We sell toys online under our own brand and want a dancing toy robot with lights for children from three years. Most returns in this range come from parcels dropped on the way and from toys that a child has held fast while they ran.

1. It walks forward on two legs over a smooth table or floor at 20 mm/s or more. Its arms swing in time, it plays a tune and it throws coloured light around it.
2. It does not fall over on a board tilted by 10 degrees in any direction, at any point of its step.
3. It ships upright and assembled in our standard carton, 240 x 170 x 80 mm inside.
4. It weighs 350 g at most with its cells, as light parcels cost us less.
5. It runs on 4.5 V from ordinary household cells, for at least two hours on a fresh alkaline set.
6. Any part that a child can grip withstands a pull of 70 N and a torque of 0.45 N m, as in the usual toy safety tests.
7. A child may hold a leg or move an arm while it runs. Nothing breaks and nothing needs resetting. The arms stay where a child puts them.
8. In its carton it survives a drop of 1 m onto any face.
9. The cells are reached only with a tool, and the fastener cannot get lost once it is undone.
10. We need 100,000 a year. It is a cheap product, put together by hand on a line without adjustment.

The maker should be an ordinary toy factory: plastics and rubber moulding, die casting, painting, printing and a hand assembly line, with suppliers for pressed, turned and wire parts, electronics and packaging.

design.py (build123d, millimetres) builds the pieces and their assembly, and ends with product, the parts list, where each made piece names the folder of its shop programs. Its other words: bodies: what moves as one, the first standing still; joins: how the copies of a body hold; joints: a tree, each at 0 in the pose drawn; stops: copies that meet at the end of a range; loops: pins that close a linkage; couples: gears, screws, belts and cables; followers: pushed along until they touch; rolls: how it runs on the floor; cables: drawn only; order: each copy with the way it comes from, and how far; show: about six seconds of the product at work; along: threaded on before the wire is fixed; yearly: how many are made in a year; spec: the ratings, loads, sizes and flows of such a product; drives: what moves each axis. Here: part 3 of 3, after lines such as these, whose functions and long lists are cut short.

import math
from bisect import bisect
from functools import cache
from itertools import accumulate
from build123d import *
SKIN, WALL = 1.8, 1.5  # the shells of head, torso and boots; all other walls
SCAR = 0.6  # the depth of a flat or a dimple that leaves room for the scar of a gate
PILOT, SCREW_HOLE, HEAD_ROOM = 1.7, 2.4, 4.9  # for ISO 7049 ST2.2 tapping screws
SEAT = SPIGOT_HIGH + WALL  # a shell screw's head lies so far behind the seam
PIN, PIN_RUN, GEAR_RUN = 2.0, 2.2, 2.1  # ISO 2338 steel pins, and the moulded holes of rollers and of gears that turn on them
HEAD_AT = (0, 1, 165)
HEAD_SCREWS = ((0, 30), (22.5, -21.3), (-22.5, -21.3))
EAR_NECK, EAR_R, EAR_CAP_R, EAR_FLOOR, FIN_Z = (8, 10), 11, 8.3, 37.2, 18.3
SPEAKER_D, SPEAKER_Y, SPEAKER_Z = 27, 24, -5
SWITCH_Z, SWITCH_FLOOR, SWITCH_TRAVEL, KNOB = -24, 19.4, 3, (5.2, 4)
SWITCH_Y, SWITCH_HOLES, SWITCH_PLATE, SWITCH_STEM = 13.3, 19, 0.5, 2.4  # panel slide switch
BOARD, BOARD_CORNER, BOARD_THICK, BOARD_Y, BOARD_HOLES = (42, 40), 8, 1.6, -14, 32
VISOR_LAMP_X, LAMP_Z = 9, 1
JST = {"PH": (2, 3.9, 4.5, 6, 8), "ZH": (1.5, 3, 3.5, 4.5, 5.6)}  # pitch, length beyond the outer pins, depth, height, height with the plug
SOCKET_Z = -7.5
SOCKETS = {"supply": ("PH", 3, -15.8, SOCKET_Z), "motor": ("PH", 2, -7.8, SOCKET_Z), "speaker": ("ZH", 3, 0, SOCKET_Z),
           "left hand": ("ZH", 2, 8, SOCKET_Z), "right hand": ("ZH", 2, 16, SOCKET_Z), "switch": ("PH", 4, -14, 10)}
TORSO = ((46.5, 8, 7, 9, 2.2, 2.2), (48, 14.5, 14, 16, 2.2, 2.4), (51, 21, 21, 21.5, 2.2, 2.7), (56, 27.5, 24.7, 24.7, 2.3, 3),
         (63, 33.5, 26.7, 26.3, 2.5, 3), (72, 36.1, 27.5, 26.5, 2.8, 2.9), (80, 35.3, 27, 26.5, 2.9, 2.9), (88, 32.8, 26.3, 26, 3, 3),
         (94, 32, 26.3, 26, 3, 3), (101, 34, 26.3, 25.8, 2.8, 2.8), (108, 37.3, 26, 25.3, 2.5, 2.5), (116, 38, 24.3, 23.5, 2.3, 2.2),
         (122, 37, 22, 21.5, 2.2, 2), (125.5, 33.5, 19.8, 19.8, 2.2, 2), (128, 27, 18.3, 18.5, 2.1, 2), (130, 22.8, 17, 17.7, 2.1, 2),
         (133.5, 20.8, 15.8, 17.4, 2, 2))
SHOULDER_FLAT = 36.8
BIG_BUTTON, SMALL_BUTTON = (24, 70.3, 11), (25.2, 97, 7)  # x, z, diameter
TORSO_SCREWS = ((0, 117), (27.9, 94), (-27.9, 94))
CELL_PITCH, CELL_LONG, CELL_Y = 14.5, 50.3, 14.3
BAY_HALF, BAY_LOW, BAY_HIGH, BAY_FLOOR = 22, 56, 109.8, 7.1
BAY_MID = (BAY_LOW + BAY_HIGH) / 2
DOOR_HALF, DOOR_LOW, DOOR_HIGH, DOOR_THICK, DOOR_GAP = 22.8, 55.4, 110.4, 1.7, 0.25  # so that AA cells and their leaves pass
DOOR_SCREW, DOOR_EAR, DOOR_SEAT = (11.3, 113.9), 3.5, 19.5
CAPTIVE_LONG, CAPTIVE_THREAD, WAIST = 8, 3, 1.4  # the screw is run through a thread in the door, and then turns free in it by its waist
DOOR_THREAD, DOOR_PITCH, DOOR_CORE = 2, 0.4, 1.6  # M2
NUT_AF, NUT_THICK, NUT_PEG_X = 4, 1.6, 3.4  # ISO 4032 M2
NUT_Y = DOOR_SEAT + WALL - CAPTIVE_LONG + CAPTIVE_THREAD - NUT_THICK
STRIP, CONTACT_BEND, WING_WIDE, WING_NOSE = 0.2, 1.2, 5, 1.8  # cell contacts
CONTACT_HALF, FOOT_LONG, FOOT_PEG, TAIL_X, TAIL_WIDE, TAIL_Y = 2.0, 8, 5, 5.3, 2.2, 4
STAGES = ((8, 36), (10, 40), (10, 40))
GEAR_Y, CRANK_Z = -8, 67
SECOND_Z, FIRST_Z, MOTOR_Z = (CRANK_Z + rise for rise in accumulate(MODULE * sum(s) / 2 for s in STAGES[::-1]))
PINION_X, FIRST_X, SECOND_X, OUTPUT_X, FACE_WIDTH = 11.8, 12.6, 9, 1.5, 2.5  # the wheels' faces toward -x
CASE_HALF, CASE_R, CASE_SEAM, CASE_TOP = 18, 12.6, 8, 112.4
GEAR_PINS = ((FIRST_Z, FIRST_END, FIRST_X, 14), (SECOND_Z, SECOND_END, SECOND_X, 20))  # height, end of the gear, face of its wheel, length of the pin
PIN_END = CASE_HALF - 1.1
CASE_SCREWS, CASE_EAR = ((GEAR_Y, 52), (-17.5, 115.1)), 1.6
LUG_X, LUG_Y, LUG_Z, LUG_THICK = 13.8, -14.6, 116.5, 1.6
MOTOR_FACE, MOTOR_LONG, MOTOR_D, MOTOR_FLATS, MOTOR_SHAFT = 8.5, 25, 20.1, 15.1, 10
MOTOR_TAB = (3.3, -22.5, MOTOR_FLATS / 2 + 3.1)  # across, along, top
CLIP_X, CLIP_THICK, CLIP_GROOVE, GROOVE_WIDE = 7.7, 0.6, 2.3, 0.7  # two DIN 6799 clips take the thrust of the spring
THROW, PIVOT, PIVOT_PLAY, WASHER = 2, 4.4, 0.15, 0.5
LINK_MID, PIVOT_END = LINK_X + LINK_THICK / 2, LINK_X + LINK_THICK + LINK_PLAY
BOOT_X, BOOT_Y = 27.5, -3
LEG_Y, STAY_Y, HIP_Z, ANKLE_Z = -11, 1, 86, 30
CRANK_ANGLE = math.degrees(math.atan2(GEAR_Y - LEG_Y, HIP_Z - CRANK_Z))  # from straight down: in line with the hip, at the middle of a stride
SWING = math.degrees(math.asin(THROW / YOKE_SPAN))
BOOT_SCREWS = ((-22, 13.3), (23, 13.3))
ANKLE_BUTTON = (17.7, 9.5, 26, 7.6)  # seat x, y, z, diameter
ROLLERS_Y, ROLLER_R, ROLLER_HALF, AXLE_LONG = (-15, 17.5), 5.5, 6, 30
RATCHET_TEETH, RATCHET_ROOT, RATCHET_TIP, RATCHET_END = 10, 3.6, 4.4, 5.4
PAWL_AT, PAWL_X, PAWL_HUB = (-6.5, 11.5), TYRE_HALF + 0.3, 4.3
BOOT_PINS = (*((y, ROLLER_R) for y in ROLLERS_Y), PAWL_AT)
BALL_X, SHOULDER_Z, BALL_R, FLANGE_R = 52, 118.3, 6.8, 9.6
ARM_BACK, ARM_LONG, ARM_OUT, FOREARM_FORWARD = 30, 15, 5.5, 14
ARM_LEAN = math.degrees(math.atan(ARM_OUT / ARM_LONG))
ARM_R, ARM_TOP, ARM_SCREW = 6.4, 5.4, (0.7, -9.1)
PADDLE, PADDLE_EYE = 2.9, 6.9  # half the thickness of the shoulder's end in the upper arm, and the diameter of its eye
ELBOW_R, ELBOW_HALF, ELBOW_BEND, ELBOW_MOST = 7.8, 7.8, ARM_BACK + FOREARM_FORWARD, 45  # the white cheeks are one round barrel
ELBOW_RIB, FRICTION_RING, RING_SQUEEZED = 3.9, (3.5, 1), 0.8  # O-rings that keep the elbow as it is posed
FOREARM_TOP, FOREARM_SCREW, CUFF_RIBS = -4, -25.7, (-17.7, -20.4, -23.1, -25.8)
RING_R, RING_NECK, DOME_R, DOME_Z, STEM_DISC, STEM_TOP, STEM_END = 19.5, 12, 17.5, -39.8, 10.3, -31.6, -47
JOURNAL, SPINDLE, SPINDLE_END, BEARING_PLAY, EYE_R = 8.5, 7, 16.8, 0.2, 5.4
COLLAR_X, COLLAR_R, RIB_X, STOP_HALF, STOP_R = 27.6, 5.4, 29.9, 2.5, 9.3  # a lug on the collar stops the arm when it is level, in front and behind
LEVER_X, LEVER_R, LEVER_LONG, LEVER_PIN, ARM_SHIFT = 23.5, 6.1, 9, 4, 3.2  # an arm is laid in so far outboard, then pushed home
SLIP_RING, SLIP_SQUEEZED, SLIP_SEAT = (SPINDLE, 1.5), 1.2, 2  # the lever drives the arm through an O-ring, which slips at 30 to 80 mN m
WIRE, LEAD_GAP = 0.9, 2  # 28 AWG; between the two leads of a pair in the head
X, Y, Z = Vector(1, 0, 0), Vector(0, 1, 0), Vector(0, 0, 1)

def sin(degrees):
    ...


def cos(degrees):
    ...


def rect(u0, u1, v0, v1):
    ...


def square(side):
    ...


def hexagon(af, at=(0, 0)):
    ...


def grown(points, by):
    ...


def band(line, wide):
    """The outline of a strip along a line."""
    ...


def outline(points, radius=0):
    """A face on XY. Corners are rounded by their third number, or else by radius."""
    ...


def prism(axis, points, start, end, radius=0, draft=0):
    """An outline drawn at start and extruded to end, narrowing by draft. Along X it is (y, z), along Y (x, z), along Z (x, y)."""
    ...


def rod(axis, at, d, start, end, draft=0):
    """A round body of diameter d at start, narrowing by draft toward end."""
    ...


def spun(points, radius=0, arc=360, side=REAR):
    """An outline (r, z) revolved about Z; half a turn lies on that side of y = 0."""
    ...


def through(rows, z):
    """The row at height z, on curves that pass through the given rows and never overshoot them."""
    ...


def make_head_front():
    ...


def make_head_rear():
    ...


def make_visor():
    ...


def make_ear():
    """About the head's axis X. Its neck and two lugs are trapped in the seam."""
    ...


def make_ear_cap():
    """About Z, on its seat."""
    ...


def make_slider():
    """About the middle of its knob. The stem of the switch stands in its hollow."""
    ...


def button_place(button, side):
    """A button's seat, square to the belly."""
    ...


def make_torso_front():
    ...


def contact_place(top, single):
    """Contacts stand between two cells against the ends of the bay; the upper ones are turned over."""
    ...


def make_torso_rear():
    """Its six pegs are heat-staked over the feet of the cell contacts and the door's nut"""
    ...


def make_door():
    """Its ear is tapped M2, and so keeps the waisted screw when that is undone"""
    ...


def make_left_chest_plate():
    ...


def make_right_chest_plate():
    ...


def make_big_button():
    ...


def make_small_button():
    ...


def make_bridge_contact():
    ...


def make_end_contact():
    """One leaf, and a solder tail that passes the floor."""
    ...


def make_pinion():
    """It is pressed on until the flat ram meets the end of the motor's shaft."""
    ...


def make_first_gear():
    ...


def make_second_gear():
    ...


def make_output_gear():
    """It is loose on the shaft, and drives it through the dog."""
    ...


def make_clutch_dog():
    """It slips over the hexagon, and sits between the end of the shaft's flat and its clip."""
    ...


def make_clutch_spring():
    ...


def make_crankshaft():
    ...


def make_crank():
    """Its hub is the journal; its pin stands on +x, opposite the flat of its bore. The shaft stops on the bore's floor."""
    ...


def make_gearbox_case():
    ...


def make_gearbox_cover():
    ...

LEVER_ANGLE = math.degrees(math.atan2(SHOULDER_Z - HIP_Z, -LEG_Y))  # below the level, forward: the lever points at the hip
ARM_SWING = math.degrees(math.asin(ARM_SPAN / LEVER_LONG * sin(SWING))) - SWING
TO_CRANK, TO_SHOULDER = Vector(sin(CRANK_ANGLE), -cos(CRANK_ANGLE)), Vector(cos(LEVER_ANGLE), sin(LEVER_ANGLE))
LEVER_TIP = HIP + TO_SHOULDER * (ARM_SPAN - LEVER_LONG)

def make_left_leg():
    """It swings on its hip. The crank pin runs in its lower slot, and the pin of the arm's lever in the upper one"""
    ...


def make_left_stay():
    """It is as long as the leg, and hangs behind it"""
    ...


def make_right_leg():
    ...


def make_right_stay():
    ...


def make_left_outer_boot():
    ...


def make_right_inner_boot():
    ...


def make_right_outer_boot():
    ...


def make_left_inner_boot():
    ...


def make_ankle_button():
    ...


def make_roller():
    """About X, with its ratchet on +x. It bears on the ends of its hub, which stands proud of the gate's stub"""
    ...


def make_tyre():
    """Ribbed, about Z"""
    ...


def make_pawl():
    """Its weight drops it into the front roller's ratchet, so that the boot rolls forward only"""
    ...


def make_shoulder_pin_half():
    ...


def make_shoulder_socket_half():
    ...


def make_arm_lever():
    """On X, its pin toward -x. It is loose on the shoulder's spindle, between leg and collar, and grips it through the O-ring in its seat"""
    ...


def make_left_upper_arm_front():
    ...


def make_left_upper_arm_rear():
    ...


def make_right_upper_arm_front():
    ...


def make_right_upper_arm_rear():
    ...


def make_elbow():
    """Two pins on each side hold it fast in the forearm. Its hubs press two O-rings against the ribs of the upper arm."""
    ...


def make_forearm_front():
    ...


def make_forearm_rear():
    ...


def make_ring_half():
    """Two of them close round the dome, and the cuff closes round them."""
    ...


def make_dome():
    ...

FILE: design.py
def make_lamp_stem():
    """Its bore takes the legs of a 3 mm lamp."""
    with BuildPart() as stem:
        add(spun(((2.2, STEM_TOP), (STEM_DISC, STEM_TOP), (STEM_DISC, STEM_TOP - 1.1), (2.75, STEM_TOP - 1.1, 0.8), (2.5, STEM_END), (1.58, STEM_END), (1.78, STEM_TOP - 0.4))))
        split(bisect_by=Plane.YZ.offset(STEM_DISC - SCAR), keep=Keep.BOTTOM)  # a flat for the gate
    return stem.part


def make_board():
    """Bare; its parts stand on +z"""
    with BuildPart() as board:
        with BuildSketch():
            RectangleRounded(*BOARD, BOARD_CORNER)
            with GridLocations(0, BOARD_HOLES, 1, 2):
                Circle(SCREW_HOLE / 2, mode=Mode.SUBTRACT)
        extrude(amount=BOARD_THICK)
    return board.part


# ---- Bought parts ----
def make_motor_can():
    """130 size, its shaft along +z from the front face, its terminals on -x. Magnets, winding and brushes are left out"""
    across, along, top = MOTOR_TAB
    with BuildPart() as can:
        with BuildSketch():
            Circle(MOTOR_D / 2)
            Rectangle(MOTOR_FLATS, 30, mode=Mode.INTERSECT)
        extrude(amount=-MOTOR_LONG)
        add([rod(Z, (0, 0), 6.15, 0, 1.7), rod(Z, (0, 0), 10, -MOTOR_LONG, -MOTOR_LONG - 2.3)])
        add(prism(Z, rect(-MOTOR_FLATS / 2 - 1.4, 0, -4.25, 4.25), -MOTOR_LONG, -MOTOR_LONG + 5, 1))
        add([prism(Z, rect(-top, 0, y - 0.15, y + 0.15), along - 1, along + 1) for y in (across, -across)])
        add([rod(Z, (0, 0), PIN + 0.06, -MOTOR_LONG - 1.5, 5), rod(Z, (0, 0), 13.4, -19.5, -2.5)], mode=Mode.SUBTRACT)
    return can.part


def make_motor_rotor():
    """The end of its shaft is knurled for the pinion; it is drawn plain"""
    with BuildPart() as rotor:
        add([rod(Z, (0, 0), PIN, -MOTOR_LONG - 1.4, MOTOR_SHAFT), rod(Z, (0, 0), 12.8, -19.3, -2.7)])
    return rotor.part


def make_capacitor():
    """It lies on the motor, with its leads on the terminals."""
    across, along, _ = MOTOR_TAB
    x = -MOTOR_FLATS / 2 - 1.7
    with BuildPart() as capacitor:
        add(spun(((0, -0.9), (2.6, -0.9, 0.8), (2.6, 0.9, 0.8), (0, 0.9))).moved(Location((x, 0, along + 8), (0, 90, 0))))
        for s in (1, -1):
            add(Solid.extrude(outline(rect(x - 0.2, x + 0.2, s * (across - 0.55), s * (across - 0.15))).moved(Pos(0, 0, along - 0.5)), Z * 3))
            add(prism(X, band(((s * (across - 0.35), along + 2.3), (s * 1.2, along + 6.6)), 0.4), x - 0.2, x + 0.2))
    return capacitor.part


def make_speaker():
    """Its face on z = 0, its magnet and solder tags below."""
    r = SPEAKER_D / 2
    with BuildPart() as speaker:
        add(spun(((0, -0.8), (4, -1.3), (r - 1.8, -0.4), (r - 1.6, 0), (r, 0), (r, -2), (r - 2, -2.2), (7, -3.2), (6.5, -5, 0.4), (0, -5))))
        add(prism(Z, rect(-4.5, 4.5, -11, -8), -2.3, -3.4))
    return speaker.part


def make_switch_body():
    """About the middle of its face; the stem points to +y."""
    with BuildPart() as body:
        add(prism(Y, rect(-11.5, 11.5, -2.7, 2.7), 0, -SWITCH_PLATE, 2))
        add(prism(Y, rect(-6, 6, -2.7, 2.7), 0, -5.5))
        add([prism(Y, rect(x - 0.2, x + 0.2, -0.8, 0.8), -5, -8) for x in (-3, 0, 3)])
        add([rod(Y, (s * SWITCH_HOLES / 2, 0), SCREW_HOLE, 1, -1) for s in (1, -1)], mode=Mode.SUBTRACT)
        reach = (SWITCH_STEM + SWITCH_TRAVEL) / 2
        add([prism(Y, rect(-reach, reach, -1.25, 1.25), 1, -1), prism(Y, rect(-5, 5, -2.05, 2.05), -0.6, -3.1)], mode=Mode.SUBTRACT)
    return body.part


def make_switch_stem():
    with BuildPart() as stem:
        add([prism(Y, square(SWITCH_STEM), -1, 3.7), prism(Y, rect(-3.3, 3.3, -2, 2), -0.65, -3.05)])
    return stem.part


def pin_span(name):
    """Between the outer pins of a socket."""
    series, ways, _, _ = SOCKETS[name]
    return JST[series][0] * (ways - 1)


def socket_sizes(name):
    """Half length, half depth, height, and height with the plug."""
    _, beyond, deep, high, mated = JST[SOCKETS[name][0]]
    return (pin_span(name) + beyond) / 2, deep / 2, high, mated


def make_socket(name):
    """An upright JST header, with the slot for the plug's key. Its pins, which pass the board, are left off"""
    x, y, high, _ = socket_sizes(name)
    with BuildPart() as socket:
        Box(2 * x, 2 * y, high, align=(Align.CENTER, Align.CENTER, Align.MIN))
        add([prism(Z, grown(rect(-x, x, -y, y), -0.55), 1.6, high + 1), prism(Z, rect(-0.6, 0.6, 0, 3), 2.5, high + 1)], mode=Mode.SUBTRACT)
    return socket.part


def make_plug(name):
    """A JST housing. The bumps that lock it in its socket are drawn as a tight fit"""
    x, y, _, top = socket_sizes(name)
    with BuildPart() as plug:
        add([prism(Z, grown(rect(-x, x, -y, y), -0.53), 1.6, top), prism(Z, rect(-0.5, 0.5, 0, y - 0.05), 3, top), prism(Z, rect(0.05 - x, x - 0.05, 0.55 - y, y - 0.55), top - 1, top)])
    return plug.part


def make_lamp(d):
    """Its two legs are drawn as one strip, and end where they are soldered"""
    with BuildPart() as lamp:
        high = {3: 5.2, 5: 8.6}[d]
        add(spun(((0, 0), (d / 2 + 0.4, 0), (d / 2 + 0.4, 1), (d / 2, 1), (d / 2, high, d / 2), (0, high))))
        add(prism(Z, rect(-1.5, 1.5, -0.25, 0.25), 0, -4))
    return lamp.part


def make_cell():
    with BuildPart() as cell:
        add(spun(((0, 0), (7.15, 0, 0.5), (7.15, CELL_LONG - 1.2, 0.5), (2.55, CELL_LONG - 1.2), (2.55, CELL_LONG), (0, CELL_LONG))))
    return cell.part


def make_screw(d, long, head=4.2, high=1.8):
    """Pan head with a cross recess; tapping screws are pointed."""
    point = 1.7 if d > 2 else 0.25
    with BuildPart() as screw:
        add(spun(((0, -long), (d / 2 - min(point, 0.9), -long), (d / 2, point - long), (d / 2, 0), (head / 2, 0), (head / 2, high - 0.8), (head / 2 - 0.7, high), (0, high))))
        with Locations((0, 0, high)):
            Box(2.2, 0.5, 2, mode=Mode.SUBTRACT)
            Box(0.5, 2.2, 2, mode=Mode.SUBTRACT)
    return screw.part


def make_captive_screw():
    """Its shank is waisted between head and thread."""
    with BuildPart() as screw:
        add(make_screw(DOOR_THREAD, CAPTIVE_LONG, 4, 1.6))
        add(spun(rect(WAIST / 2, 1.5, CAPTIVE_THREAD - CAPTIVE_LONG, 0)), mode=Mode.SUBTRACT)
    return screw.part


def make_nut():
    with BuildPart() as nut:
        add(prism(Z, hexagon(NUT_AF), 0, NUT_THICK))
        add(rod(Z, (0, 0), 2, -1, 3), mode=Mode.SUBTRACT)
    return nut.part


def make_washer():
    with BuildPart() as washer:
        add(spun(rect(1.35, 3, 0, WASHER)))
    return washer.part


def make_clip():
    """Open toward +x."""
    with BuildPart() as clip:
        add(spun(rect(CLIP_GROOVE / 2, 3, 0, CLIP_THICK)))
        add(prism(Z, rect(0, 4, -1, 1), -1, 1), mode=Mode.SUBTRACT)
    return clip.part


def make_o_ring(bore, cord):
    with BuildPart() as ring:
        Torus((bore + cord) / 2, cord / 2)
    return ring.part


def make_pin(long):
    with BuildPart() as pin:
        Cylinder(PIN / 2, long, align=(Align.CENTER, Align.CENTER, Align.MIN))
        chamfer(pin.edges().filter_by(GeomType.CIRCLE), 0.2)
    return pin.part


# ---- Where the pieces stand: the boots side by side at the middle of a stride ----
SIDES = {"left": 1, "right": -1}
HEAD = Pos(*HEAD_AT)
BOARD_PLACE = HEAD * Plane((0, BOARD_Y, 0), x_dir=-X, z_dir=Y).location
SWITCH_ON = -SWITCH_TRAVEL / 2
STRIDE = 2 * (HIP_Z - ANKLE_Z) * sin(SWING)
RATCHET_PITCH = 2 * math.pi * ROLLER_R / RATCHET_TEETH
ADVANCE = (2 * STRIDE // RATCHET_PITCH - 1) * RATCHET_PITCH  # two steps a turn of the crank, in whole teeth of the ratchet, of which the pawls lose one
CRANK_SPEED = 540  # degrees a second
SPARE_BEND = ELBOW_MOST - ELBOW_BEND


def facing(at, way):
    return Plane(at, z_dir=way).location


def on_shaft(z, spin=0, side=1):
    """Gears and the motor lie along X, their own +x pointing down."""
    return Pos(0, GEAR_Y, z) * Rot(spin, 0, 0) * Rot(0, 0, 90 - 90 * side) * Rot(0, 90, 0)


def crank_place(s):
    return on_shaft(CRANK_Z, CRANK_ANGLE - 90 + 90 * s, s)


def crank_pin(s):
    return (crank_place(s) * Pos(THROW, 0, LINK_MID)).position


def boot_place(s):
    return Pos(s * BOOT_X, BOOT_Y, 0)


def arm_place(s):
    return Pos(s * BALL_X, 0, SHOULDER_Z) * Rot(ARM_BACK, 0, 0)


def forearm_place(s):
    return arm_place(s) * Pos(s * ARM_OUT, 0, -ARM_LONG) * Rot(-ELBOW_BEND, 0, 0)


def spot(place, *at):
    return (place * Pos(*at)).position


SHAFT_PLACE = crank_place(1)
MOTOR_PLACE = on_shaft(MOTOR_Z) * Pos(0, 0, MOTOR_FACE)

SCREWS = {
    "head": [HEAD * facing((x, SEAT, z), Y) for x, z in HEAD_SCREWS],
    "board": [BOARD_PLACE * Pos(0, s * BOARD_HOLES / 2, BOARD_THICK) for s in (1, -1)],
    "torso": [facing((x, SEAT, z), Y) for x, z in TORSO_SCREWS],
    "lug": [facing((LUG_X, LUG_Y + LUG_THICK, LUG_Z), Y)],
    "case": [facing((CASE_SEAM + CASE_EAR, y, z), X) for y, z in CASE_SCREWS],
    **{f"{side} boot": [boot_place(s) * facing((-s * SEAT, y, z), -X * s) for y, z in BOOT_SCREWS] for side, s in SIDES.items()},
    **{f"{side} arm": [arm_place(s) * Rot(0, -s * ARM_LEAN, 0) * facing((s * ARM_SCREW[0], PADDLE + WALL, ARM_SCREW[1]), Y)] for side, s in SIDES.items()},
    **{f"{side} forearm": [forearm_place(s) * facing((0, SEAT, FOREARM_SCREW), Y)] for side, s in SIDES.items()},
}
# The washers seat on the ends of the pivots and leave legs and stays free; the screws grip in the threads that they form
PIVOTS = [facing((s * PIVOT_END, y, HIP_Z), X * s) for s in (1, -1) for y in (LEG_Y, STAY_Y)]
SWITCH_SCREWS = [HEAD * facing((s * SWITCH_HOLES / 2, SWITCH_Y - SWITCH_PLATE, SWITCH_Z), -Y) for s in (1, -1)]
SOCKET_PLACES = {name: BOARD_PLACE * Pos(-x, z, BOARD_THICK) for name, (_, _, x, z) in SOCKETS.items()}

if __name__ == "__main__":
    ear, ear_cap, big_button, small_button, ankle_button = make_ear(), make_ear_cap(), make_big_button(), make_small_button(), make_ankle_button()
    bridge_contact, end_contact, cell, crank, clip = make_bridge_contact(), make_end_contact(), make_cell(), make_crank(), make_clip()
    roller, tyre, pawl, axle, shoulder_ring = make_roller(), make_tyre(), make_pawl(), make_pin(AXLE_LONG), make_o_ring(*SLIP_RING)
    pin_half, socket_half, lever, elbow = make_shoulder_pin_half(), make_shoulder_socket_half(), make_arm_lever(), make_elbow()
    forearm_front, forearm_rear, ring_half, dome, stem = make_forearm_front(), make_forearm_rear(), make_ring_half(), make_dome(), make_lamp_stem()
    hand_lamp, visor_lamp, small_socket, small_plug = make_lamp(3), make_lamp(5), make_socket("left hand"), make_plug("left hand")
    screw, short_screw, washer, friction_ring = make_screw(2.2, 6.5), make_screw(2.2, 5), make_washer(), make_o_ring(*FRICTION_RING)
    sides, about = (1, -1), lambda s: Rot(0, 0, 90 - 90 * s)
    assembly = Compound(children=[
        Location() * make_torso_front(),  # Torso front-1
        Location() * make_torso_rear(),  # Torso rear-1
        Location() * make_left_chest_plate(),  # Left chest plate-1
        Location() * make_right_chest_plate(),  # Right chest plate-1
        *[button_place(BIG_BUTTON, s) * big_button for s in sides],  # Big belly button
        *[button_place(SMALL_BUTTON, s) * small_button for s in sides],  # Small belly button
        Location() * make_door(),  # Battery door-1
        facing((DOOR_SCREW[0], DOOR_SEAT + WALL, DOOR_SCREW[1]), Y) * make_captive_screw(),  # Door screw-1
        Location((DOOR_SCREW[0], NUT_Y + NUT_THICK, DOOR_SCREW[1]), (90, 0, 0)) * make_nut(),  # Door nut-1
        *[contact_place(top, 0) * bridge_contact for top in (0, 1)],  # Bridge contact
        *[contact_place(top, 1) * end_contact for top in (0, 1)],  # End contact
        *[Location((k * CELL_PITCH, CELL_Y, BAY_MID), (0 if k else 180, 0, 0)) * Pos(0, 0, -CELL_LONG / 2) * cell for k in (1, 0, -1)],  # Cell
        HEAD * make_head_front(),  # Head front-1
        HEAD * make_head_rear(),  # Head rear-1
        HEAD * make_visor(),  # Visor-1
        *[HEAD * about(s) * ear for s in sides],  # Ear
        *[HEAD * about(s) * Location((EAR_FLOOR, 0, 0), (0, 90, 0)) * ear_cap for s in sides],  # Ear cap
        BOARD_PLACE * make_board(),  # Board-1
        *[BOARD_PLACE * Location((s * VISOR_LAMP_X, LAMP_Z, -4), (180, 0, 0)) * visor_lamp for s in sides],  # Visor lamp
        SOCKET_PLACES["motor"] * make_socket("motor"),  # Socket-1
        SOCKET_PLACES["motor"] * make_plug("motor"),  # Plug-1
        SOCKET_PLACES["supply"] * make_socket("supply"),  # Three-way socket-1
        SOCKET_PLACES["supply"] * make_plug("supply"),  # Three-way plug-1
        SOCKET_PLACES["switch"] * make_socket("switch"),  # Four-way socket-1
        SOCKET_PLACES["switch"] * make_plug("switch"),  # Four-way plug-1
        SOCKET_PLACES["speaker"] * make_socket("speaker"),  # Small three-way socket-1
        SOCKET_PLACES["speaker"] * make_plug("speaker"),  # Small three-way plug-1
        *[SOCKET_PLACES[f"{side} hand"] * small_socket for side in SIDES],  # Small socket
        *[SOCKET_PLACES[f"{side} hand"] * small_plug for side in SIDES],  # Small plug
        HEAD * Plane((0, SPEAKER_Y, SPEAKER_Z), x_dir=-X, z_dir=Y).location * make_speaker(),  # Speaker-1
        HEAD * Pos(0, SWITCH_Y, SWITCH_Z) * make_switch_body(),  # Switch-1
        HEAD * Pos(SWITCH_ON, SWITCH_Y, SWITCH_Z) * make_switch_stem(),  # Switch stem-1
        HEAD * Pos(SWITCH_ON, 0, SWITCH_Z) * make_slider(),  # Switch slider-1
        Location() * make_gearbox_case(),  # Gearbox case-1
        Location() * make_gearbox_cover(),  # Gearbox cover-1
        MOTOR_PLACE * make_motor_can(),  # Motor-1
        MOTOR_PLACE * make_motor_rotor(),  # Motor rotor-1
        MOTOR_PLACE * make_capacitor(),  # Motor capacitor-1
        on_shaft(MOTOR_Z) * make_pinion(),  # Pinion-1
        on_shaft(FIRST_Z) * make_first_gear(),  # First gear-1
        on_shaft(SECOND_Z) * make_second_gear(),  # Second gear-1
        facing((PIN_END, GEAR_Y, FIRST_Z), -X) * make_pin(GEAR_PINS[0][3]),  # First gear pin-1
        facing((PIN_END, GEAR_Y, SECOND_Z), -X) * make_pin(GEAR_PINS[1][3]),  # Second gear pin-1
        SHAFT_PLACE * make_output_gear(),  # Output gear-1
        SHAFT_PLACE * make_clutch_dog(),  # Clutch dog-1
        SHAFT_PLACE * Pos(0, 0, -CLIP_X) * make_clutch_spring(),  # Clutch spring-1
        *[SHAFT_PLACE * Pos(0, 0, x) * clip for x in (CLIP_X, -CLIP_X - CLIP_THICK)],  # Clip
        SHAFT_PLACE * make_crankshaft(),  # Crankshaft-1
        *[crank_place(s) * crank for s in sides],  # Crank
        Location() * make_left_leg(),  # Left leg-1
        Location() * make_right_leg(),  # Right leg-1
        Location() * make_left_stay(),  # Left stay-1
        Location() * make_right_stay(),  # Right stay-1
        boot_place(1) * make_left_outer_boot(),  # Left outer boot-1
        boot_place(1) * make_left_inner_boot(),  # Left inner boot-1
        boot_place(-1) * make_right_outer_boot(),  # Right outer boot-1
        boot_place(-1) * make_right_inner_boot(),  # Right inner boot-1
        *[boot_place(s) * facing((t * ANKLE_BUTTON[0], *ANKLE_BUTTON[1:3]), X * t) * ankle_button for s in sides for t in (s, -s)],  # Ankle button
        *[boot_place(s) * facing((-AXLE_LONG / 2, *at), X) * axle for s in sides for at in BOOT_PINS],  # Axle
        *[boot_place(s) * Pos(0, *at) * roller for s in sides for at in BOOT_PINS[:2]],  # Roller
        *[boot_place(s) * facing((0, *at), X) * tyre for s in sides for at in BOOT_PINS[:2]],  # Tyre
        *[boot_place(s) * Pos(0, *PAWL_AT) * pawl for s in sides],  # Pawl
        *[arm_place(s) * about(s) * pin_half for s in sides],  # Shoulder pin half
        *[arm_place(s) * about(s) * socket_half for s in sides],  # Shoulder socket half
        *[Location((0, 0, SHOULDER_Z), (LEVER_ANGLE, 90 - 90 * s, 0)) * lever for s in sides],  # Arm lever
        *[facing((s * (COLLAR_X - SLIP_SEAT / 2 - 0.2), 0, SHOULDER_Z), X) * shoulder_ring for s in sides],  # Shoulder ring
        arm_place(1) * make_left_upper_arm_front(),  # Left upper arm front-1
        arm_place(1) * make_left_upper_arm_rear(),  # Left upper arm rear-1
        arm_place(-1) * make_right_upper_arm_front(),  # Right upper arm front-1
        arm_place(-1) * make_right_upper_arm_rear(),  # Right upper arm rear-1
        *[forearm_place(s) * elbow for s in sides],  # Elbow
        *[forearm_place(s) * facing((t * (ELBOW_RIB - RING_SQUEEZED / 2), 0, 0), X) * friction_ring for s in sides for t in sides],  # Friction ring
        *[forearm_place(s) * forearm_front for s in sides],  # Forearm front
        *[forearm_place(s) * forearm_rear for s in sides],  # Forearm rear
        *[forearm_place(s) * about(t) * ring_half for s in sides for t in sides],  # Hand ring half
        *[forearm_place(s) * dome for s in sides],  # Dome
        *[forearm_place(s) * stem for s in sides],  # Lamp stem
        *[forearm_place(s) * Location((0, 0, STEM_END), (180, 0, 0)) * hand_lamp for s in sides],  # Hand lamp
        *[place * screw for group in SCREWS.values() for place in group],  # Screw
        *[place * short_screw for place in [*(pivot * Pos(0, 0, WASHER) for pivot in PIVOTS), *SWITCH_SCREWS]],  # Short screw
        *[pivot * washer for pivot in PIVOTS],  # Washer
    ])


def made(name, material="ABS", finish="white plastic", **more):
    return {name: {"folder": name.lower().replace(" ", "_"), "material": material, "finish": finish, **more}}


def connector(name, maker, grams):
    return {name: {"bought": maker, "material": "PA6", "finish": "white plastic", "grams": grams}}


WHITE = ("Torso front", "Battery door", "Head front", "Head rear", "Switch slider", "Left outer boot", "Left inner boot",
         "Right outer boot", "Right inner boot", "Left upper arm front", "Left upper arm rear", "Right upper arm front", "Right upper arm rear",
         "Forearm front", "Forearm rear", "Lamp stem")
BLACK = ("Big belly button", "Small belly button", "Ear cap", "Ankle button", "Hand ring half", "Gearbox case", "Gearbox cover")
GREEN = ("Left chest plate", "Right chest plate", "Ear")
ACETAL = ("Pinion", "First gear", "Second gear", "Output gear", "Crank", "Arm lever", "Roller", "Pawl")
MOTOR, SWITCH = "DC motor, 130 size, 4.5 V, 8000 rpm, knurled shaft", "slide switch SPDT, 2 A at 30 V DC, holes 19 apart"
pieces = {
    **{k: v for name in WHITE for k, v in made(name).items()},
    **{k: v for name in BLACK for k, v in made(name, finish="black plastic").items()},
    **{k: v for name in GREEN for k, v in made(name, finish="#3f9a22 plastic").items()},
    **{k: v for name in ACETAL for k, v in made(name, "acetal (POM)", "#eeeadb plastic").items()},
    **{k: v for name in ("Left leg", "Right leg", "Left stay", "Right stay") for k, v in made(name, "acetal (POM)").items()},
    **made("Shoulder pin half", "PC-GF30", "black plastic"), **made("Shoulder socket half", "PC-GF30", "black plastic"),
    **made("Elbow", "acetal (POM)", "black plastic"), **made("Clutch dog", "PA6", "#eeeadb plastic"),
    **made("Torso rear", set=True), **made("Visor", "PS", "#1420a8 clear plastic"), **made("Dome", "PC", "clear"), **made("Tyre", "TPE", "dark grey rubber"),
    **made("Crankshaft", "free-cutting steel 11SMnPb30", "steel"), **made("Clutch spring", "spring steel", "steel"), **made("Board", "FR4", "green"),
    **made("Bridge contact", "stainless spring steel 301", "nickel", flexible=True), **made("End contact", "stainless spring steel 301", "nickel", flexible=True),
    "Motor": {"bought": MOTOR, "material": "steel", "finish": "zinc steel", "grams": 12},
    "Motor rotor": {"bought": MOTOR, "material": "steel", "finish": "steel", "grams": 5},
    "Motor capacitor": {"bought": "ceramic disc capacitor 100 nF 50 V", "material": "ceramic", "finish": "#d9782d plastic", "grams": 0.2},
    "Speaker": {"bought": "speaker 27 mm, 8 ohm 0.5 W", "material": "steel", "finish": "zinc steel", "grams": 5},
    "Switch": {"bought": SWITCH, "material": "steel", "finish": "zinc steel", "grams": 1},
    "Switch stem": {"bought": SWITCH, "material": "PA6", "finish": "black plastic", "grams": 0.1},
    **connector("Socket", "socket JST B2B-PH-K, 2 A", 0.15), **connector("Plug", "plug JST PHR-2, 2 A", 0.1),
    **connector("Three-way socket", "socket JST B3B-PH-K, 2 A", 0.2), **connector("Three-way plug", "plug JST PHR-3, 2 A", 0.12),
    **connector("Four-way socket", "socket JST B4B-PH-K, 2 A", 0.25), **connector("Four-way plug", "plug JST PHR-4, 2 A", 0.15),
    **connector("Small socket", "socket JST B2B-ZR-3.4, 1 A", 0.07), **connector("Small plug", "plug JST ZHR-2, 1 A", 0.05),
    **connector("Small three-way socket", "socket JST B3B-ZR-3.4, 1 A", 0.1), **connector("Small three-way plug", "plug JST ZHR-3, 1 A", 0.06),
    "Visor lamp": {"bought": "LED 5", "finish": "clear"}, "Hand lamp": {"bought": "LED 3", "finish": "clear"}, "Cell": {"bought": "CELL AA", "grams": 23},
    "Screw": {"bought": "TAPPING 2.2x6.5"}, "Short screw": {"bought": "TAPPING 2.2x5"}, "Washer": {"bought": "ISO7089 M2.5"},
    "Friction ring": {"bought": "ORING 3.5x1"}, "Shoulder ring": {"bought": "ORING 7x1.5"}, "Door nut": {"bought": "ISO4032 M2"},
    "Door screw": {"bought": "captive pan head screw M2x8, cross recess, waisted shank", "material": "steel", "finish": "zinc steel", "grams": 0.25,
                   "threads": [{"male": True, "d": DOOR_THREAD, "pitch": DOOR_PITCH, "from": [0, 0, CAPTIVE_THREAD - CAPTIVE_LONG], "to": [0, 0, -CAPTIVE_LONG]}]},
    "First gear pin": {"bought": "ISO2338 2x14"}, "Second gear pin": {"bought": "ISO2338 2x20"}, "Axle": {"bought": "ISO2338 2x30"}, "Clip": {"bought": "DIN6799 2.3"},
}


def copies(name, *numbers):
    return [f"{name}-{n}" for n in numbers]


def screws(group):
    first = sum(len(SCREWS[g]) for g in list(SCREWS)[:list(SCREWS).index(group)])
    return copies("Screw", *range(first + 1, first + len(SCREWS[group]) + 1))


def put(names, way=None, travel=20):
    return {"put": [names] if isinstance(names, str) else names, **({"from": list(way), "travel": travel} if way else {})}


def group(name, *steps):
    return {"group": name, "steps": list(steps)}


def hinge(name, on, moves, at, **more):
    return {"name": name, "type": "hinge", "on": on, "moves": moves, "at": list(at), "axis": [1, 0, 0], **more}


def wire(colour, *stretches):
    """A lead along stretches of (body, place, points)."""
    run = [(body, spot(place, *at)) for body, place, points in stretches for at in points]
    ways = [(b[1] - a[1]).normalized() for a, b in zip(run, run[1:])]
    return {"d": WIRE, "finish": f"{colour} plastic",
            "through": [[body, list(at), list((u + v).normalized())] for (body, at), u, v in zip(run, [ways[0], *ways], [*ways, ways[-1]])]}


def from_plug(name, pole, *points):
    """Out of a plug on the board, and on through the head."""
    x, y, z = SOCKETS[name][2] + pole * pin_span(name) / 2, BOARD_Y + BOARD_THICK + socket_sizes(name)[3], SOCKETS[name][3]
    return "torso", HEAD, [(x, y, z), (x, y + 1.5, z), *points]


def to_neck(name, pole, *points):
    """With a bow of slack, so that a plug from the torso can be lifted off its socket."""
    x = SOCKETS[name][2] + pole * LEAD_GAP / 2
    return from_plug(name, pole, (x, 2, SOCKET_Z + 4), (x, 7, SOCKET_Z + 6), (x, 11, SOCKET_Z + 2), (x * 0.9, 9, SOCKET_Z - 4), (x * 0.75, 3, SOCKET_Z - 9), *points)


def in_torso(*points):
    return "torso", Location(), points


PLUGGED = [("Socket-1", "Plug-1"), *((f"{size} socket-{n}", f"{size} plug-{n}") for size, n in (("Three-way", 1), ("Four-way", 1), ("Small three-way", 1), ("Small", 1), ("Small", 2)))]
bodies = {
    "torso": ["Torso front-1"], "switch": ["Switch stem-1", "Switch slider-1"],
    "motor rotor": ["Motor rotor-1", "Pinion-1"], "first gear": ["First gear-1"], "second gear": ["Second gear-1"],
    "crank": ["Crankshaft-1", "Output gear-1", "Clutch dog-1", "Clutch spring-1", *copies("Clip", 1, 2), *copies("Crank", 1, 2)],
}
joints = [
    hinge("crank", "torso", "crank", (0, GEAR_Y, CRANK_Z)), hinge("second gear", "torso", "second gear", (SECOND_X, GEAR_Y, SECOND_Z)),
    hinge("first gear", "torso", "first gear", (FIRST_X, GEAR_Y, FIRST_Z)), hinge("motor", "torso", "motor rotor", (0, GEAR_Y, MOTOR_Z)),
    {"name": "switch", "type": "slide", "on": "torso", "moves": "switch", "at": list(spot(HEAD, SWITCH_ON, SWITCH_Y, SWITCH_Z)), "axis": [1, 0, 0], "range": [0, SWITCH_TRAVEL]},
]
stops = [{"joint": "switch", "at": at, "between": ["Switch stem-1", "Switch-1"]} for at in (0, SWITCH_TRAVEL)]
joins = [
    ["Left chest plate-1", "Torso front-1", "glue"], ["Right chest plate-1", "Torso front-1", "glue"], ["Visor-1", "Head front-1", "glue"], ["Speaker-1", "Head rear-1", "glue"],
    ["Torso rear-1", "Door nut-1", "stake"], ["Battery door-1", "Torso rear-1", "snap"], ["Motor capacitor-1", "Motor-1", "solder"],
    ["Pinion-1", "Motor rotor-1", "press"], *([clip, "Crankshaft-1", "snap"] for clip in copies("Clip", 1, 2)),
    *([socket, "Board-1", "solder"] for socket, _ in PLUGGED),
    *([plug, socket, "press"] for socket, plug in PLUGGED),  # a friction lock that fingers pull apart
]
loops, followers, limb_steps, cables = [], [], [], []

# One rail: 4.5 V from three AA cells, 0.45 A running, 1 A at most, in by plug "supply", through a polarity guard, the 2 A slide switch (the only stop) on plug "switch" and a resettable fuse.
# Motor: transistor Q1 and a resettable fuse of its own, plug "motor". Speaker: transistor Q2, plug "speaker". Hand lamps: a chip output each, plugs "left hand" and "right hand".
# The visor lamps stand on the board. There are no brakes, encoders or sensors.
# Each pair of leads is soldered within one sub-assembly and ends in its own plug; those of the hands get their housings after they have passed lever and eye
# The leads of speaker and switch are over 80 long and lie in loops, so that they are plugged in with the back of the head held aside
for n, (side, s) in enumerate(SIDES.items(), 1):
    Side, out, pair = side.title(), X * s, (2 * n - 1, 2 * n)
    outer, inner, leg, stay = f"{Side} outer boot-1", f"{Side} inner boot-1", f"{Side} leg-1", f"{Side} stay-1"
    upper_front, upper_rear, axles = f"{Side} upper arm front-1", f"{Side} upper arm rear-1", copies("Axle", 3 * n - 2, 3 * n - 1, 3 * n)
    pin_side, socket_side, knuckle, rings = f"Shoulder pin half-{n}", f"Shoulder socket half-{n}", f"Elbow-{n}", copies("Friction ring", *pair)
    arm_back, forearm_back = Vector(0, cos(ARM_BACK), sin(ARM_BACK)), Vector(0, cos(FOREARM_FORWARD), -sin(FOREARM_FORWARD))
    hand_down, arm_lever, slip = X.cross(forearm_back) * -1, f"Arm lever-{n}", f"Shoulder ring-{n}"
    swing, arm_swing, raised_arm = [-SWING, SWING], [-ARM_SWING, ARM_SWING], [-90 - ARM_BACK, 90 - ARM_BACK]
    bodies |= {
        f"{side} leg": [leg], f"{side} stay": [stay], f"{side} pawl": [f"Pawl-{n}"], f"{side} lever": [arm_lever],
        f"{side} boot": [outer, inner, *axles, *copies("Ankle button", *pair), *screws(f"{side} boot")],
        **{f"{side} {end} roller": [f"Roller-{k}", f"Tyre-{k}"] for end, k in zip(("front", "rear"), pair)},
        f"{side} arm": [pin_side, socket_side, slip, upper_front, upper_rear, *screws(f"{side} arm")],
        f"{side} forearm": [knuckle, *rings, f"Forearm front-{n}", f"Forearm rear-{n}", *copies("Hand ring half", *pair), f"Dome-{n}", f"Lamp stem-{n}", f"Hand lamp-{n}", *screws(f"{side} forearm")],
    }
    joints += [
        hinge(f"{side} hip", "torso", f"{side} leg", (s * LINK_MID, LEG_Y, HIP_Z), range=swing),
        hinge(f"{side} stay", "torso", f"{side} stay", (s * LINK_MID, STAY_Y, HIP_Z), range=swing),
        hinge(f"{side} ankle", f"{side} leg", f"{side} boot", (s * BOOT_X, LEG_Y, ANKLE_Z), range=swing),
        *(hinge(f"{side} {end} roller", f"{side} boot", f"{side} {end} roller", spot(boot_place(s), 0, *at)) for end, at in zip(("front", "rear"), BOOT_PINS)),
        hinge(f"{side} pawl", f"{side} boot", f"{side} pawl", spot(boot_place(s), 0, *PAWL_AT), range=[-16, 1]),
        hinge(f"{side} shoulder", "torso", f"{side} lever", (s * SHOULDER_FLAT, 0, SHOULDER_Z), range=arm_swing),  # as far as the leg swings it
        hinge(f"{side} arm lift", f"{side} lever", f"{side} arm", (s * (COLLAR_X - SLIP_SEAT), 0, SHOULDER_Z), range=raised_arm, holds_by=[slip, arm_lever]),  # posed by hand
        hinge(f"{side} elbow", f"{side} arm", f"{side} forearm", forearm_place(s).position, range=[-SPARE_BEND, ELBOW_BEND], holds_by=[rings[0], upper_front]),
    ]
    stops += [{"joint": f"{side} arm lift", "at": at, "between": [half, shell]} for at, half, shell in zip(raised_arm, [pin_side, socket_side][::s], ("Torso front-1", "Torso rear-1"))]
    stops += [{"joint": f"{side} elbow", "at": -SPARE_BEND, "between": [knuckle, upper_front]}, {"joint": f"{side} elbow", "at": ELBOW_BEND, "between": [knuckle, upper_rear]}]
    loops += [
        {"type": "slot", "between": [f"{side} leg", "crank"], "at": list(crank_pin(s)), "axis": [1, 0, 0], "along": [0, TO_CRANK.X, TO_CRANK.Y]},
        {"between": [f"{side} stay", f"{side} boot"], "at": [s * BOOT_X, STAY_Y, ANKLE_Z], "axis": [1, 0, 0]},
        {"type": "slot", "between": [f"{side} leg", f"{side} lever"], "at": [s * LINK_MID, LEVER_TIP.X, LEVER_TIP.Y], "axis": [1, 0, 0], "along": [0, TO_SHOULDER.X, TO_SHOULDER.Y]},
    ]
    followers += [{"joint": f"{side} pawl", "between": [f"Pawl-{n}", f"Roller-{pair[0]}"], "toward": 1}]
    joins += [
        *([f"{size} belly button-{n}", "Torso front-1", "glue"] for size in ("Big", "Small")), [f"Ear cap-{n}", f"Ear-{n}", "glue"], [f"Visor lamp-{n}", "Board-1", "solder"],
        *(["Torso rear-1", f"{kind} contact-{n}", "stake"] for kind in ("Bridge", "End")), [f"Crank-{n}", "Crankshaft-1", "press"],
        [f"Ankle button-{pair[0]}", outer, "glue"], [f"Ankle button-{pair[1]}", inner, "glue"],
        *([f"Tyre-{k}", f"Roller-{k}", "press"] for k in pair),  # stretched on by 5%
        [pin_side, socket_side, "glue"], [*copies("Hand ring half", *pair), "glue"], [f"Hand lamp-{n}", f"Lamp stem-{n}", "glue"],
        *([f"{held}-{n}", f"Hand ring half-{pair[0]}", "glue"] for held in ("Lamp stem", "Dome")),
    ]
    on_axles = [put(f"Pawl-{n}", -out), put(f"@{side} front roller", -out)][::s]
    limb_steps += [
        *(group(f"{side} {end} roller", put(f"Roller-{k}"), put(f"Tyre-{k}", -X, 10)) for end, k in zip(("front", "rear"), pair)),
        group(f"{side} leg", put(outer), put(axles, -out), *on_axles, put(f"@{side} rear roller", -out), put(stay, -out), put(leg, -out), put(inner, -out, 25),
              put(screws(f"{side} boot"), -out, 25), put(f"Ankle button-{pair[0]}", out, 6), put(f"Ankle button-{pair[1]}", -out, 6)),
        group(f"{side} shoulder", put(pin_side), put(socket_side, arm_back * s, 10), put(slip, -out, 14), put(arm_lever, -out, 14)),
        group(f"{side} elbow", put(knuckle), put(rings[0], X, 5), put(rings[1], -X, 5)),
        group(f"{side} lamp", put(f"Lamp stem-{n}"), put(f"Hand lamp-{n}", hand_down, 10)),
        group(f"{side} hand", put(f"Dome-{n}"), put(f"@{side} lamp", -hand_down, 25), *(put(f"Hand ring half-{k}", forearm_back * way, 25) for k, way in zip(pair, (1, -1)))),
        group(f"{side} arm", put(upper_front), put(f"@{side} shoulder", arm_back), {**put(f"@{side} elbow", arm_back), "turn": {"at": list(forearm_place(s).position), "axis": [1, 0, 0], "angle": ELBOW_BEND - 4}},
              put(upper_rear, arm_back), put(screws(f"{side} arm"), arm_back),
              put(f"Forearm front-{n}", -forearm_back, 25), put(f"@{side} hand", forearm_back, 40), put(f"Forearm rear-{n}", forearm_back, 25), put(screws(f"{side} forearm"), forearm_back, 25)),
    ]
    for pole, colour in ((1, "yellow"), (-1, "white")):
        e = pole * WIRE * 0.55
        cables.append(wire(
            colour, to_neck(f"{side} hand", pole, (s * 8 + e, 0, -24)),
            in_torso((s * 8 + e, e, 134), (s * 8.5, e, 125), (s * 11, e, SHOULDER_Z + 1.5)),
            (f"{side} arm", arm_place(s), [(s * (SPINDLE_END - 1.5 - BALL_X), e, 0), (s * (COLLAR_X - BALL_X), e, 0), (s * -9, e / 2, e), (s * -3.8, e, -1.4), (s * -1.9, e, -5.6),
                                           (s * -0.4, e, -9.6), (s * 0.3, e - 2.1, -11 - e / 2), (s * 2, e - 4.25, -11.6), (s * 3 + e, -4.1, -13.5)]),
            (f"{side} forearm", forearm_place(s), [(s * -2.5 + e, -2.7, -2.6), (s * -2.5 + e, -1.7, -5), (s * -2.5 + e, -1.8, -7.6), (s * -2.6 + e, -3.4, -10.4), (s * -2.9 + e, -3.6, -17.5),
                                                   (s * -3.3, e - 2, FOREARM_SCREW), (s * -1.9, e - 1.3, FOREARM_SCREW - 3.6), (0, e, STEM_TOP - 2), (0, e, STEM_END + 4)])))

SWITCH_PIN_Y = SWITCH_Y - 8
for pole, colour in ((1, "red"), (-1, "black")):
    tab, e, pin_x = spot(MOTOR_PLACE, -MOTOR_TAB[2], pole * MOTOR_TAB[0], MOTOR_TAB[1]), pole * LEAD_GAP / 2, 1.5 * (pole - 1)
    cables.append(wire(colour, to_neck("motor", pole, (pole - 4, -3, -24)), in_torso((pole - 4, -3, 133), (pole - 8, tab.Y / 2 - 3, 124.5), (tab.X, tab.Y, tab.Z + 3), tuple(tab))))
    cables.append(wire("blue", from_plug("speaker", pole, (e, 1, -3), (e, 1, 10), (e, 2.5, 20), (e, 8, 24), (e, 14, 18), (e, 15, 5), (2 * e, 14.5, -8),
                                         (3 * e, SPEAKER_Y - 7, SPEAKER_Z - 9), (3 * e, SPEAKER_Y - 3.4, SPEAKER_Z - 9.5))))
    cables.append(wire("red", from_plug("switch", pole, (2 * e - 13.5, 1, 14), (e - 13, 4, 21), (e - 12, 11, 20), (e - 12, 17, 10), (e - 12, 17, -3), (e - 9, 14, -13), (e - 4, 7, -16.5),
                                        (pin_x, SWITCH_PIN_Y - 4, SWITCH_Z + 4), (pin_x, SWITCH_PIN_Y - 2.5, SWITCH_Z + 0.5), (pin_x, SWITCH_PIN_Y, SWITCH_Z))))

TAILS = [spot(contact_place(top, 1), -TAIL_X, TAIL_Y - BAY_FLOOR + 0.7, STRIP * (1 - top)) for top in (0, 1)]
GAP_Y = BAY_FLOOR - WALL - 0.55
cables += [
    wire("red", to_neck("supply", 1, (-6, 1.5, -25)), in_torso((-2, 4, 133), (4, 4.5, 127), (10.5, 4.7, 121), (TAILS[1].X, TAILS[1].Y, 113), tuple(TAILS[1]))),
    wire("black", to_neck("supply", -1, (-8, 3, -24)), in_torso((-5.5, 5, 134), (-11, GAP_Y, 120), (-14.5, GAP_Y, 105), (-15.5, GAP_Y, 72), (TAILS[0].X, TAILS[0].Y, 59), tuple(TAILS[0]))),
]

CLIP_WAY = -SHAFT_PLACE.x_axis.direction
order = [
    *limb_steps,
    group("motor", put(["Motor-1", "Motor rotor-1"]), put("Pinion-1", X, 10), put("Motor capacitor-1", Z, 10)),
    # The shaft stands on its end in a nest, and the dog is held down on its stop by its flange while the second clip goes in; teeth, pins and ridges are greased
    group("clutch", put("Crankshaft-1"), put("Clip-2", CLIP_WAY, 6), put("Clutch spring-1", X, 30), put("Output gear-1", X), put("Clutch dog-1", X), put("Clip-1", CLIP_WAY, 6)),
    group("works", put("Gearbox case-1"), put("Crank-2", -X, 10), put("@clutch", X, 30), put(["First gear pin-1", "Second gear pin-1"], X, 15), put("Second gear-1", X), put("@motor", X, 40),
          put("First gear-1", X), put("Gearbox cover-1", X, 15), put(screws("case"), X, 15), put("Crank-1", X, 10),
          *(step for n, (side, s) in enumerate(SIDES.items(), 1) for step in (
              put(f"@{side} leg", X * s), put(copies("Washer", 2 * n - 1, 2 * n), X * s, 10), put(copies("Short screw", 2 * n - 1, 2 * n), X * s, 10)))),
    group("back", put("Torso rear-1"), put("Door nut-1", -Y), put([*copies("Bridge contact", 1, 2), *copies("End contact", 1, 2)], Y, 25)),
    group("board", put("Board-1"), put([socket for socket, _ in PLUGGED], Y, 10), put(copies("Visor lamp", 1, 2), -Y, 10)),
    group("face", put("Head front-1"), put("Visor-1", Y, 35), put("@board", Y, 30), put(screws("board"), Y)),
    group("nape", put("Head rear-1"), put("Speaker-1", -Y, 25), put("Switch slider-1", -Y, 25), put(["Switch-1", "Switch stem-1"], -Y), put(copies("Short screw", 5, 6), -Y)),
    *(group(f"{side} ear", put(f"Ear-{n}"), put(f"Ear cap-{n}", X * s, 8)) for n, (side, s) in enumerate(SIDES.items(), 1)),
    put("Torso front-1"), put(["Left chest plate-1", "Right chest plate-1", *copies("Big belly button", 1, 2), *copies("Small belly button", 1, 2)], -Y, 12),
    put("@works", Y, 65), put(screws("lug"), Y, 25),
    # Each arm is laid into its half bearing and pushed into the gearbox's eye, which holds it until the back locks its collar
    *({"put": [f"@{side} arm"], "path": [[s * ARM_SHIFT, 0, 0], [0, 45, 0]]} for side, s in SIDES.items()),
    put("@back", Y, 65), put(screws("torso"), Y, 30),
    put("@face", -Y, 40), put([plug for _, plug in PLUGGED], Y, 12), put(["@left ear", "@right ear"], Y, 25), put("@nape", Y, 40), put(screws("head"), Y, 30),
    *(put(cell, Y, 25) for cell in copies("Cell", 1, 2, 3)),
    {**put("Battery door-1", (2 * Y + Z).normalized(), 25), "turn": {"at": [0, through(TORSO, DOOR_LOW)[2], DOOR_LOW], "axis": [1, 0, 0], "angle": -20}}, put("Door screw-1", Y, 10),
]

product = {
    "name": "Dancing toy robot with lights", "yearly": 100000, "pieces": pieces, "bodies": bodies, "joins": joins, "joints": joints, "stops": stops, "loops": loops, "followers": followers,
    "couples": [
        {"follows": "second gear", "drive": "crank", "ratio": -STAGES[2][1] / STAGES[2][0], "between": ["Second gear-1", "Output gear-1"]},
        {"follows": "first gear", "drive": "second gear", "ratio": -STAGES[1][1] / STAGES[1][0], "between": ["First gear-1", "Second gear-1"]},
        {"follows": "motor", "drive": "first gear", "ratio": -STAGES[0][1] / STAGES[0][0], "between": ["Pinion-1", "First gear-1"]},
    ],
    # 0.5 mN m at 6500 rpm through 72:1 at 75%; the clutch slips at the peak
    "drives": [{"joint": "crank", "by": ["Motor-1", "Motor rotor-1"], "rated": 0.027, "peak": 0.065, "speed": CRANK_SPEED}],
    "rolls": {"along": [0, -1, 0], "wheels": [[f"{side} {end} roller", f"Tyre-{2 * n + k + 1}"] for n, side in enumerate(SIDES) for k, end in enumerate(("front", "rear"))]},
    "cables": cables, "order": order,
    "show": [
        {"light": True, "seconds": 0.4},
        {"move": {"crank": 6 * 360, "roll": 6 * ADVANCE}, "seconds": 6 * 360 / CRANK_SPEED, "steady": True},
        {"move": {f"{side} {joint}": angle for side in SIDES for joint, angle in (("arm lift", -100), ("elbow", 40))}, "seconds": 0.8},  # posed by hand
        {"move": {f"{side} {joint}": 0 for side in SIDES for joint in ("arm lift", "elbow")}, "seconds": 0.8},
    ],
    "spec": {
        "size": [None, None, 200], "grams": 310, "volts": 4.5, "watts": 2,
        "loads": [{"on": "Dome-1", "newtons": 70, "way": [0, 0, -1]}, {"on": "Ear-1", "newtons": 70, "way": [1, 0, 0]}],  # the pull that a toy's trim must bear
    },
}
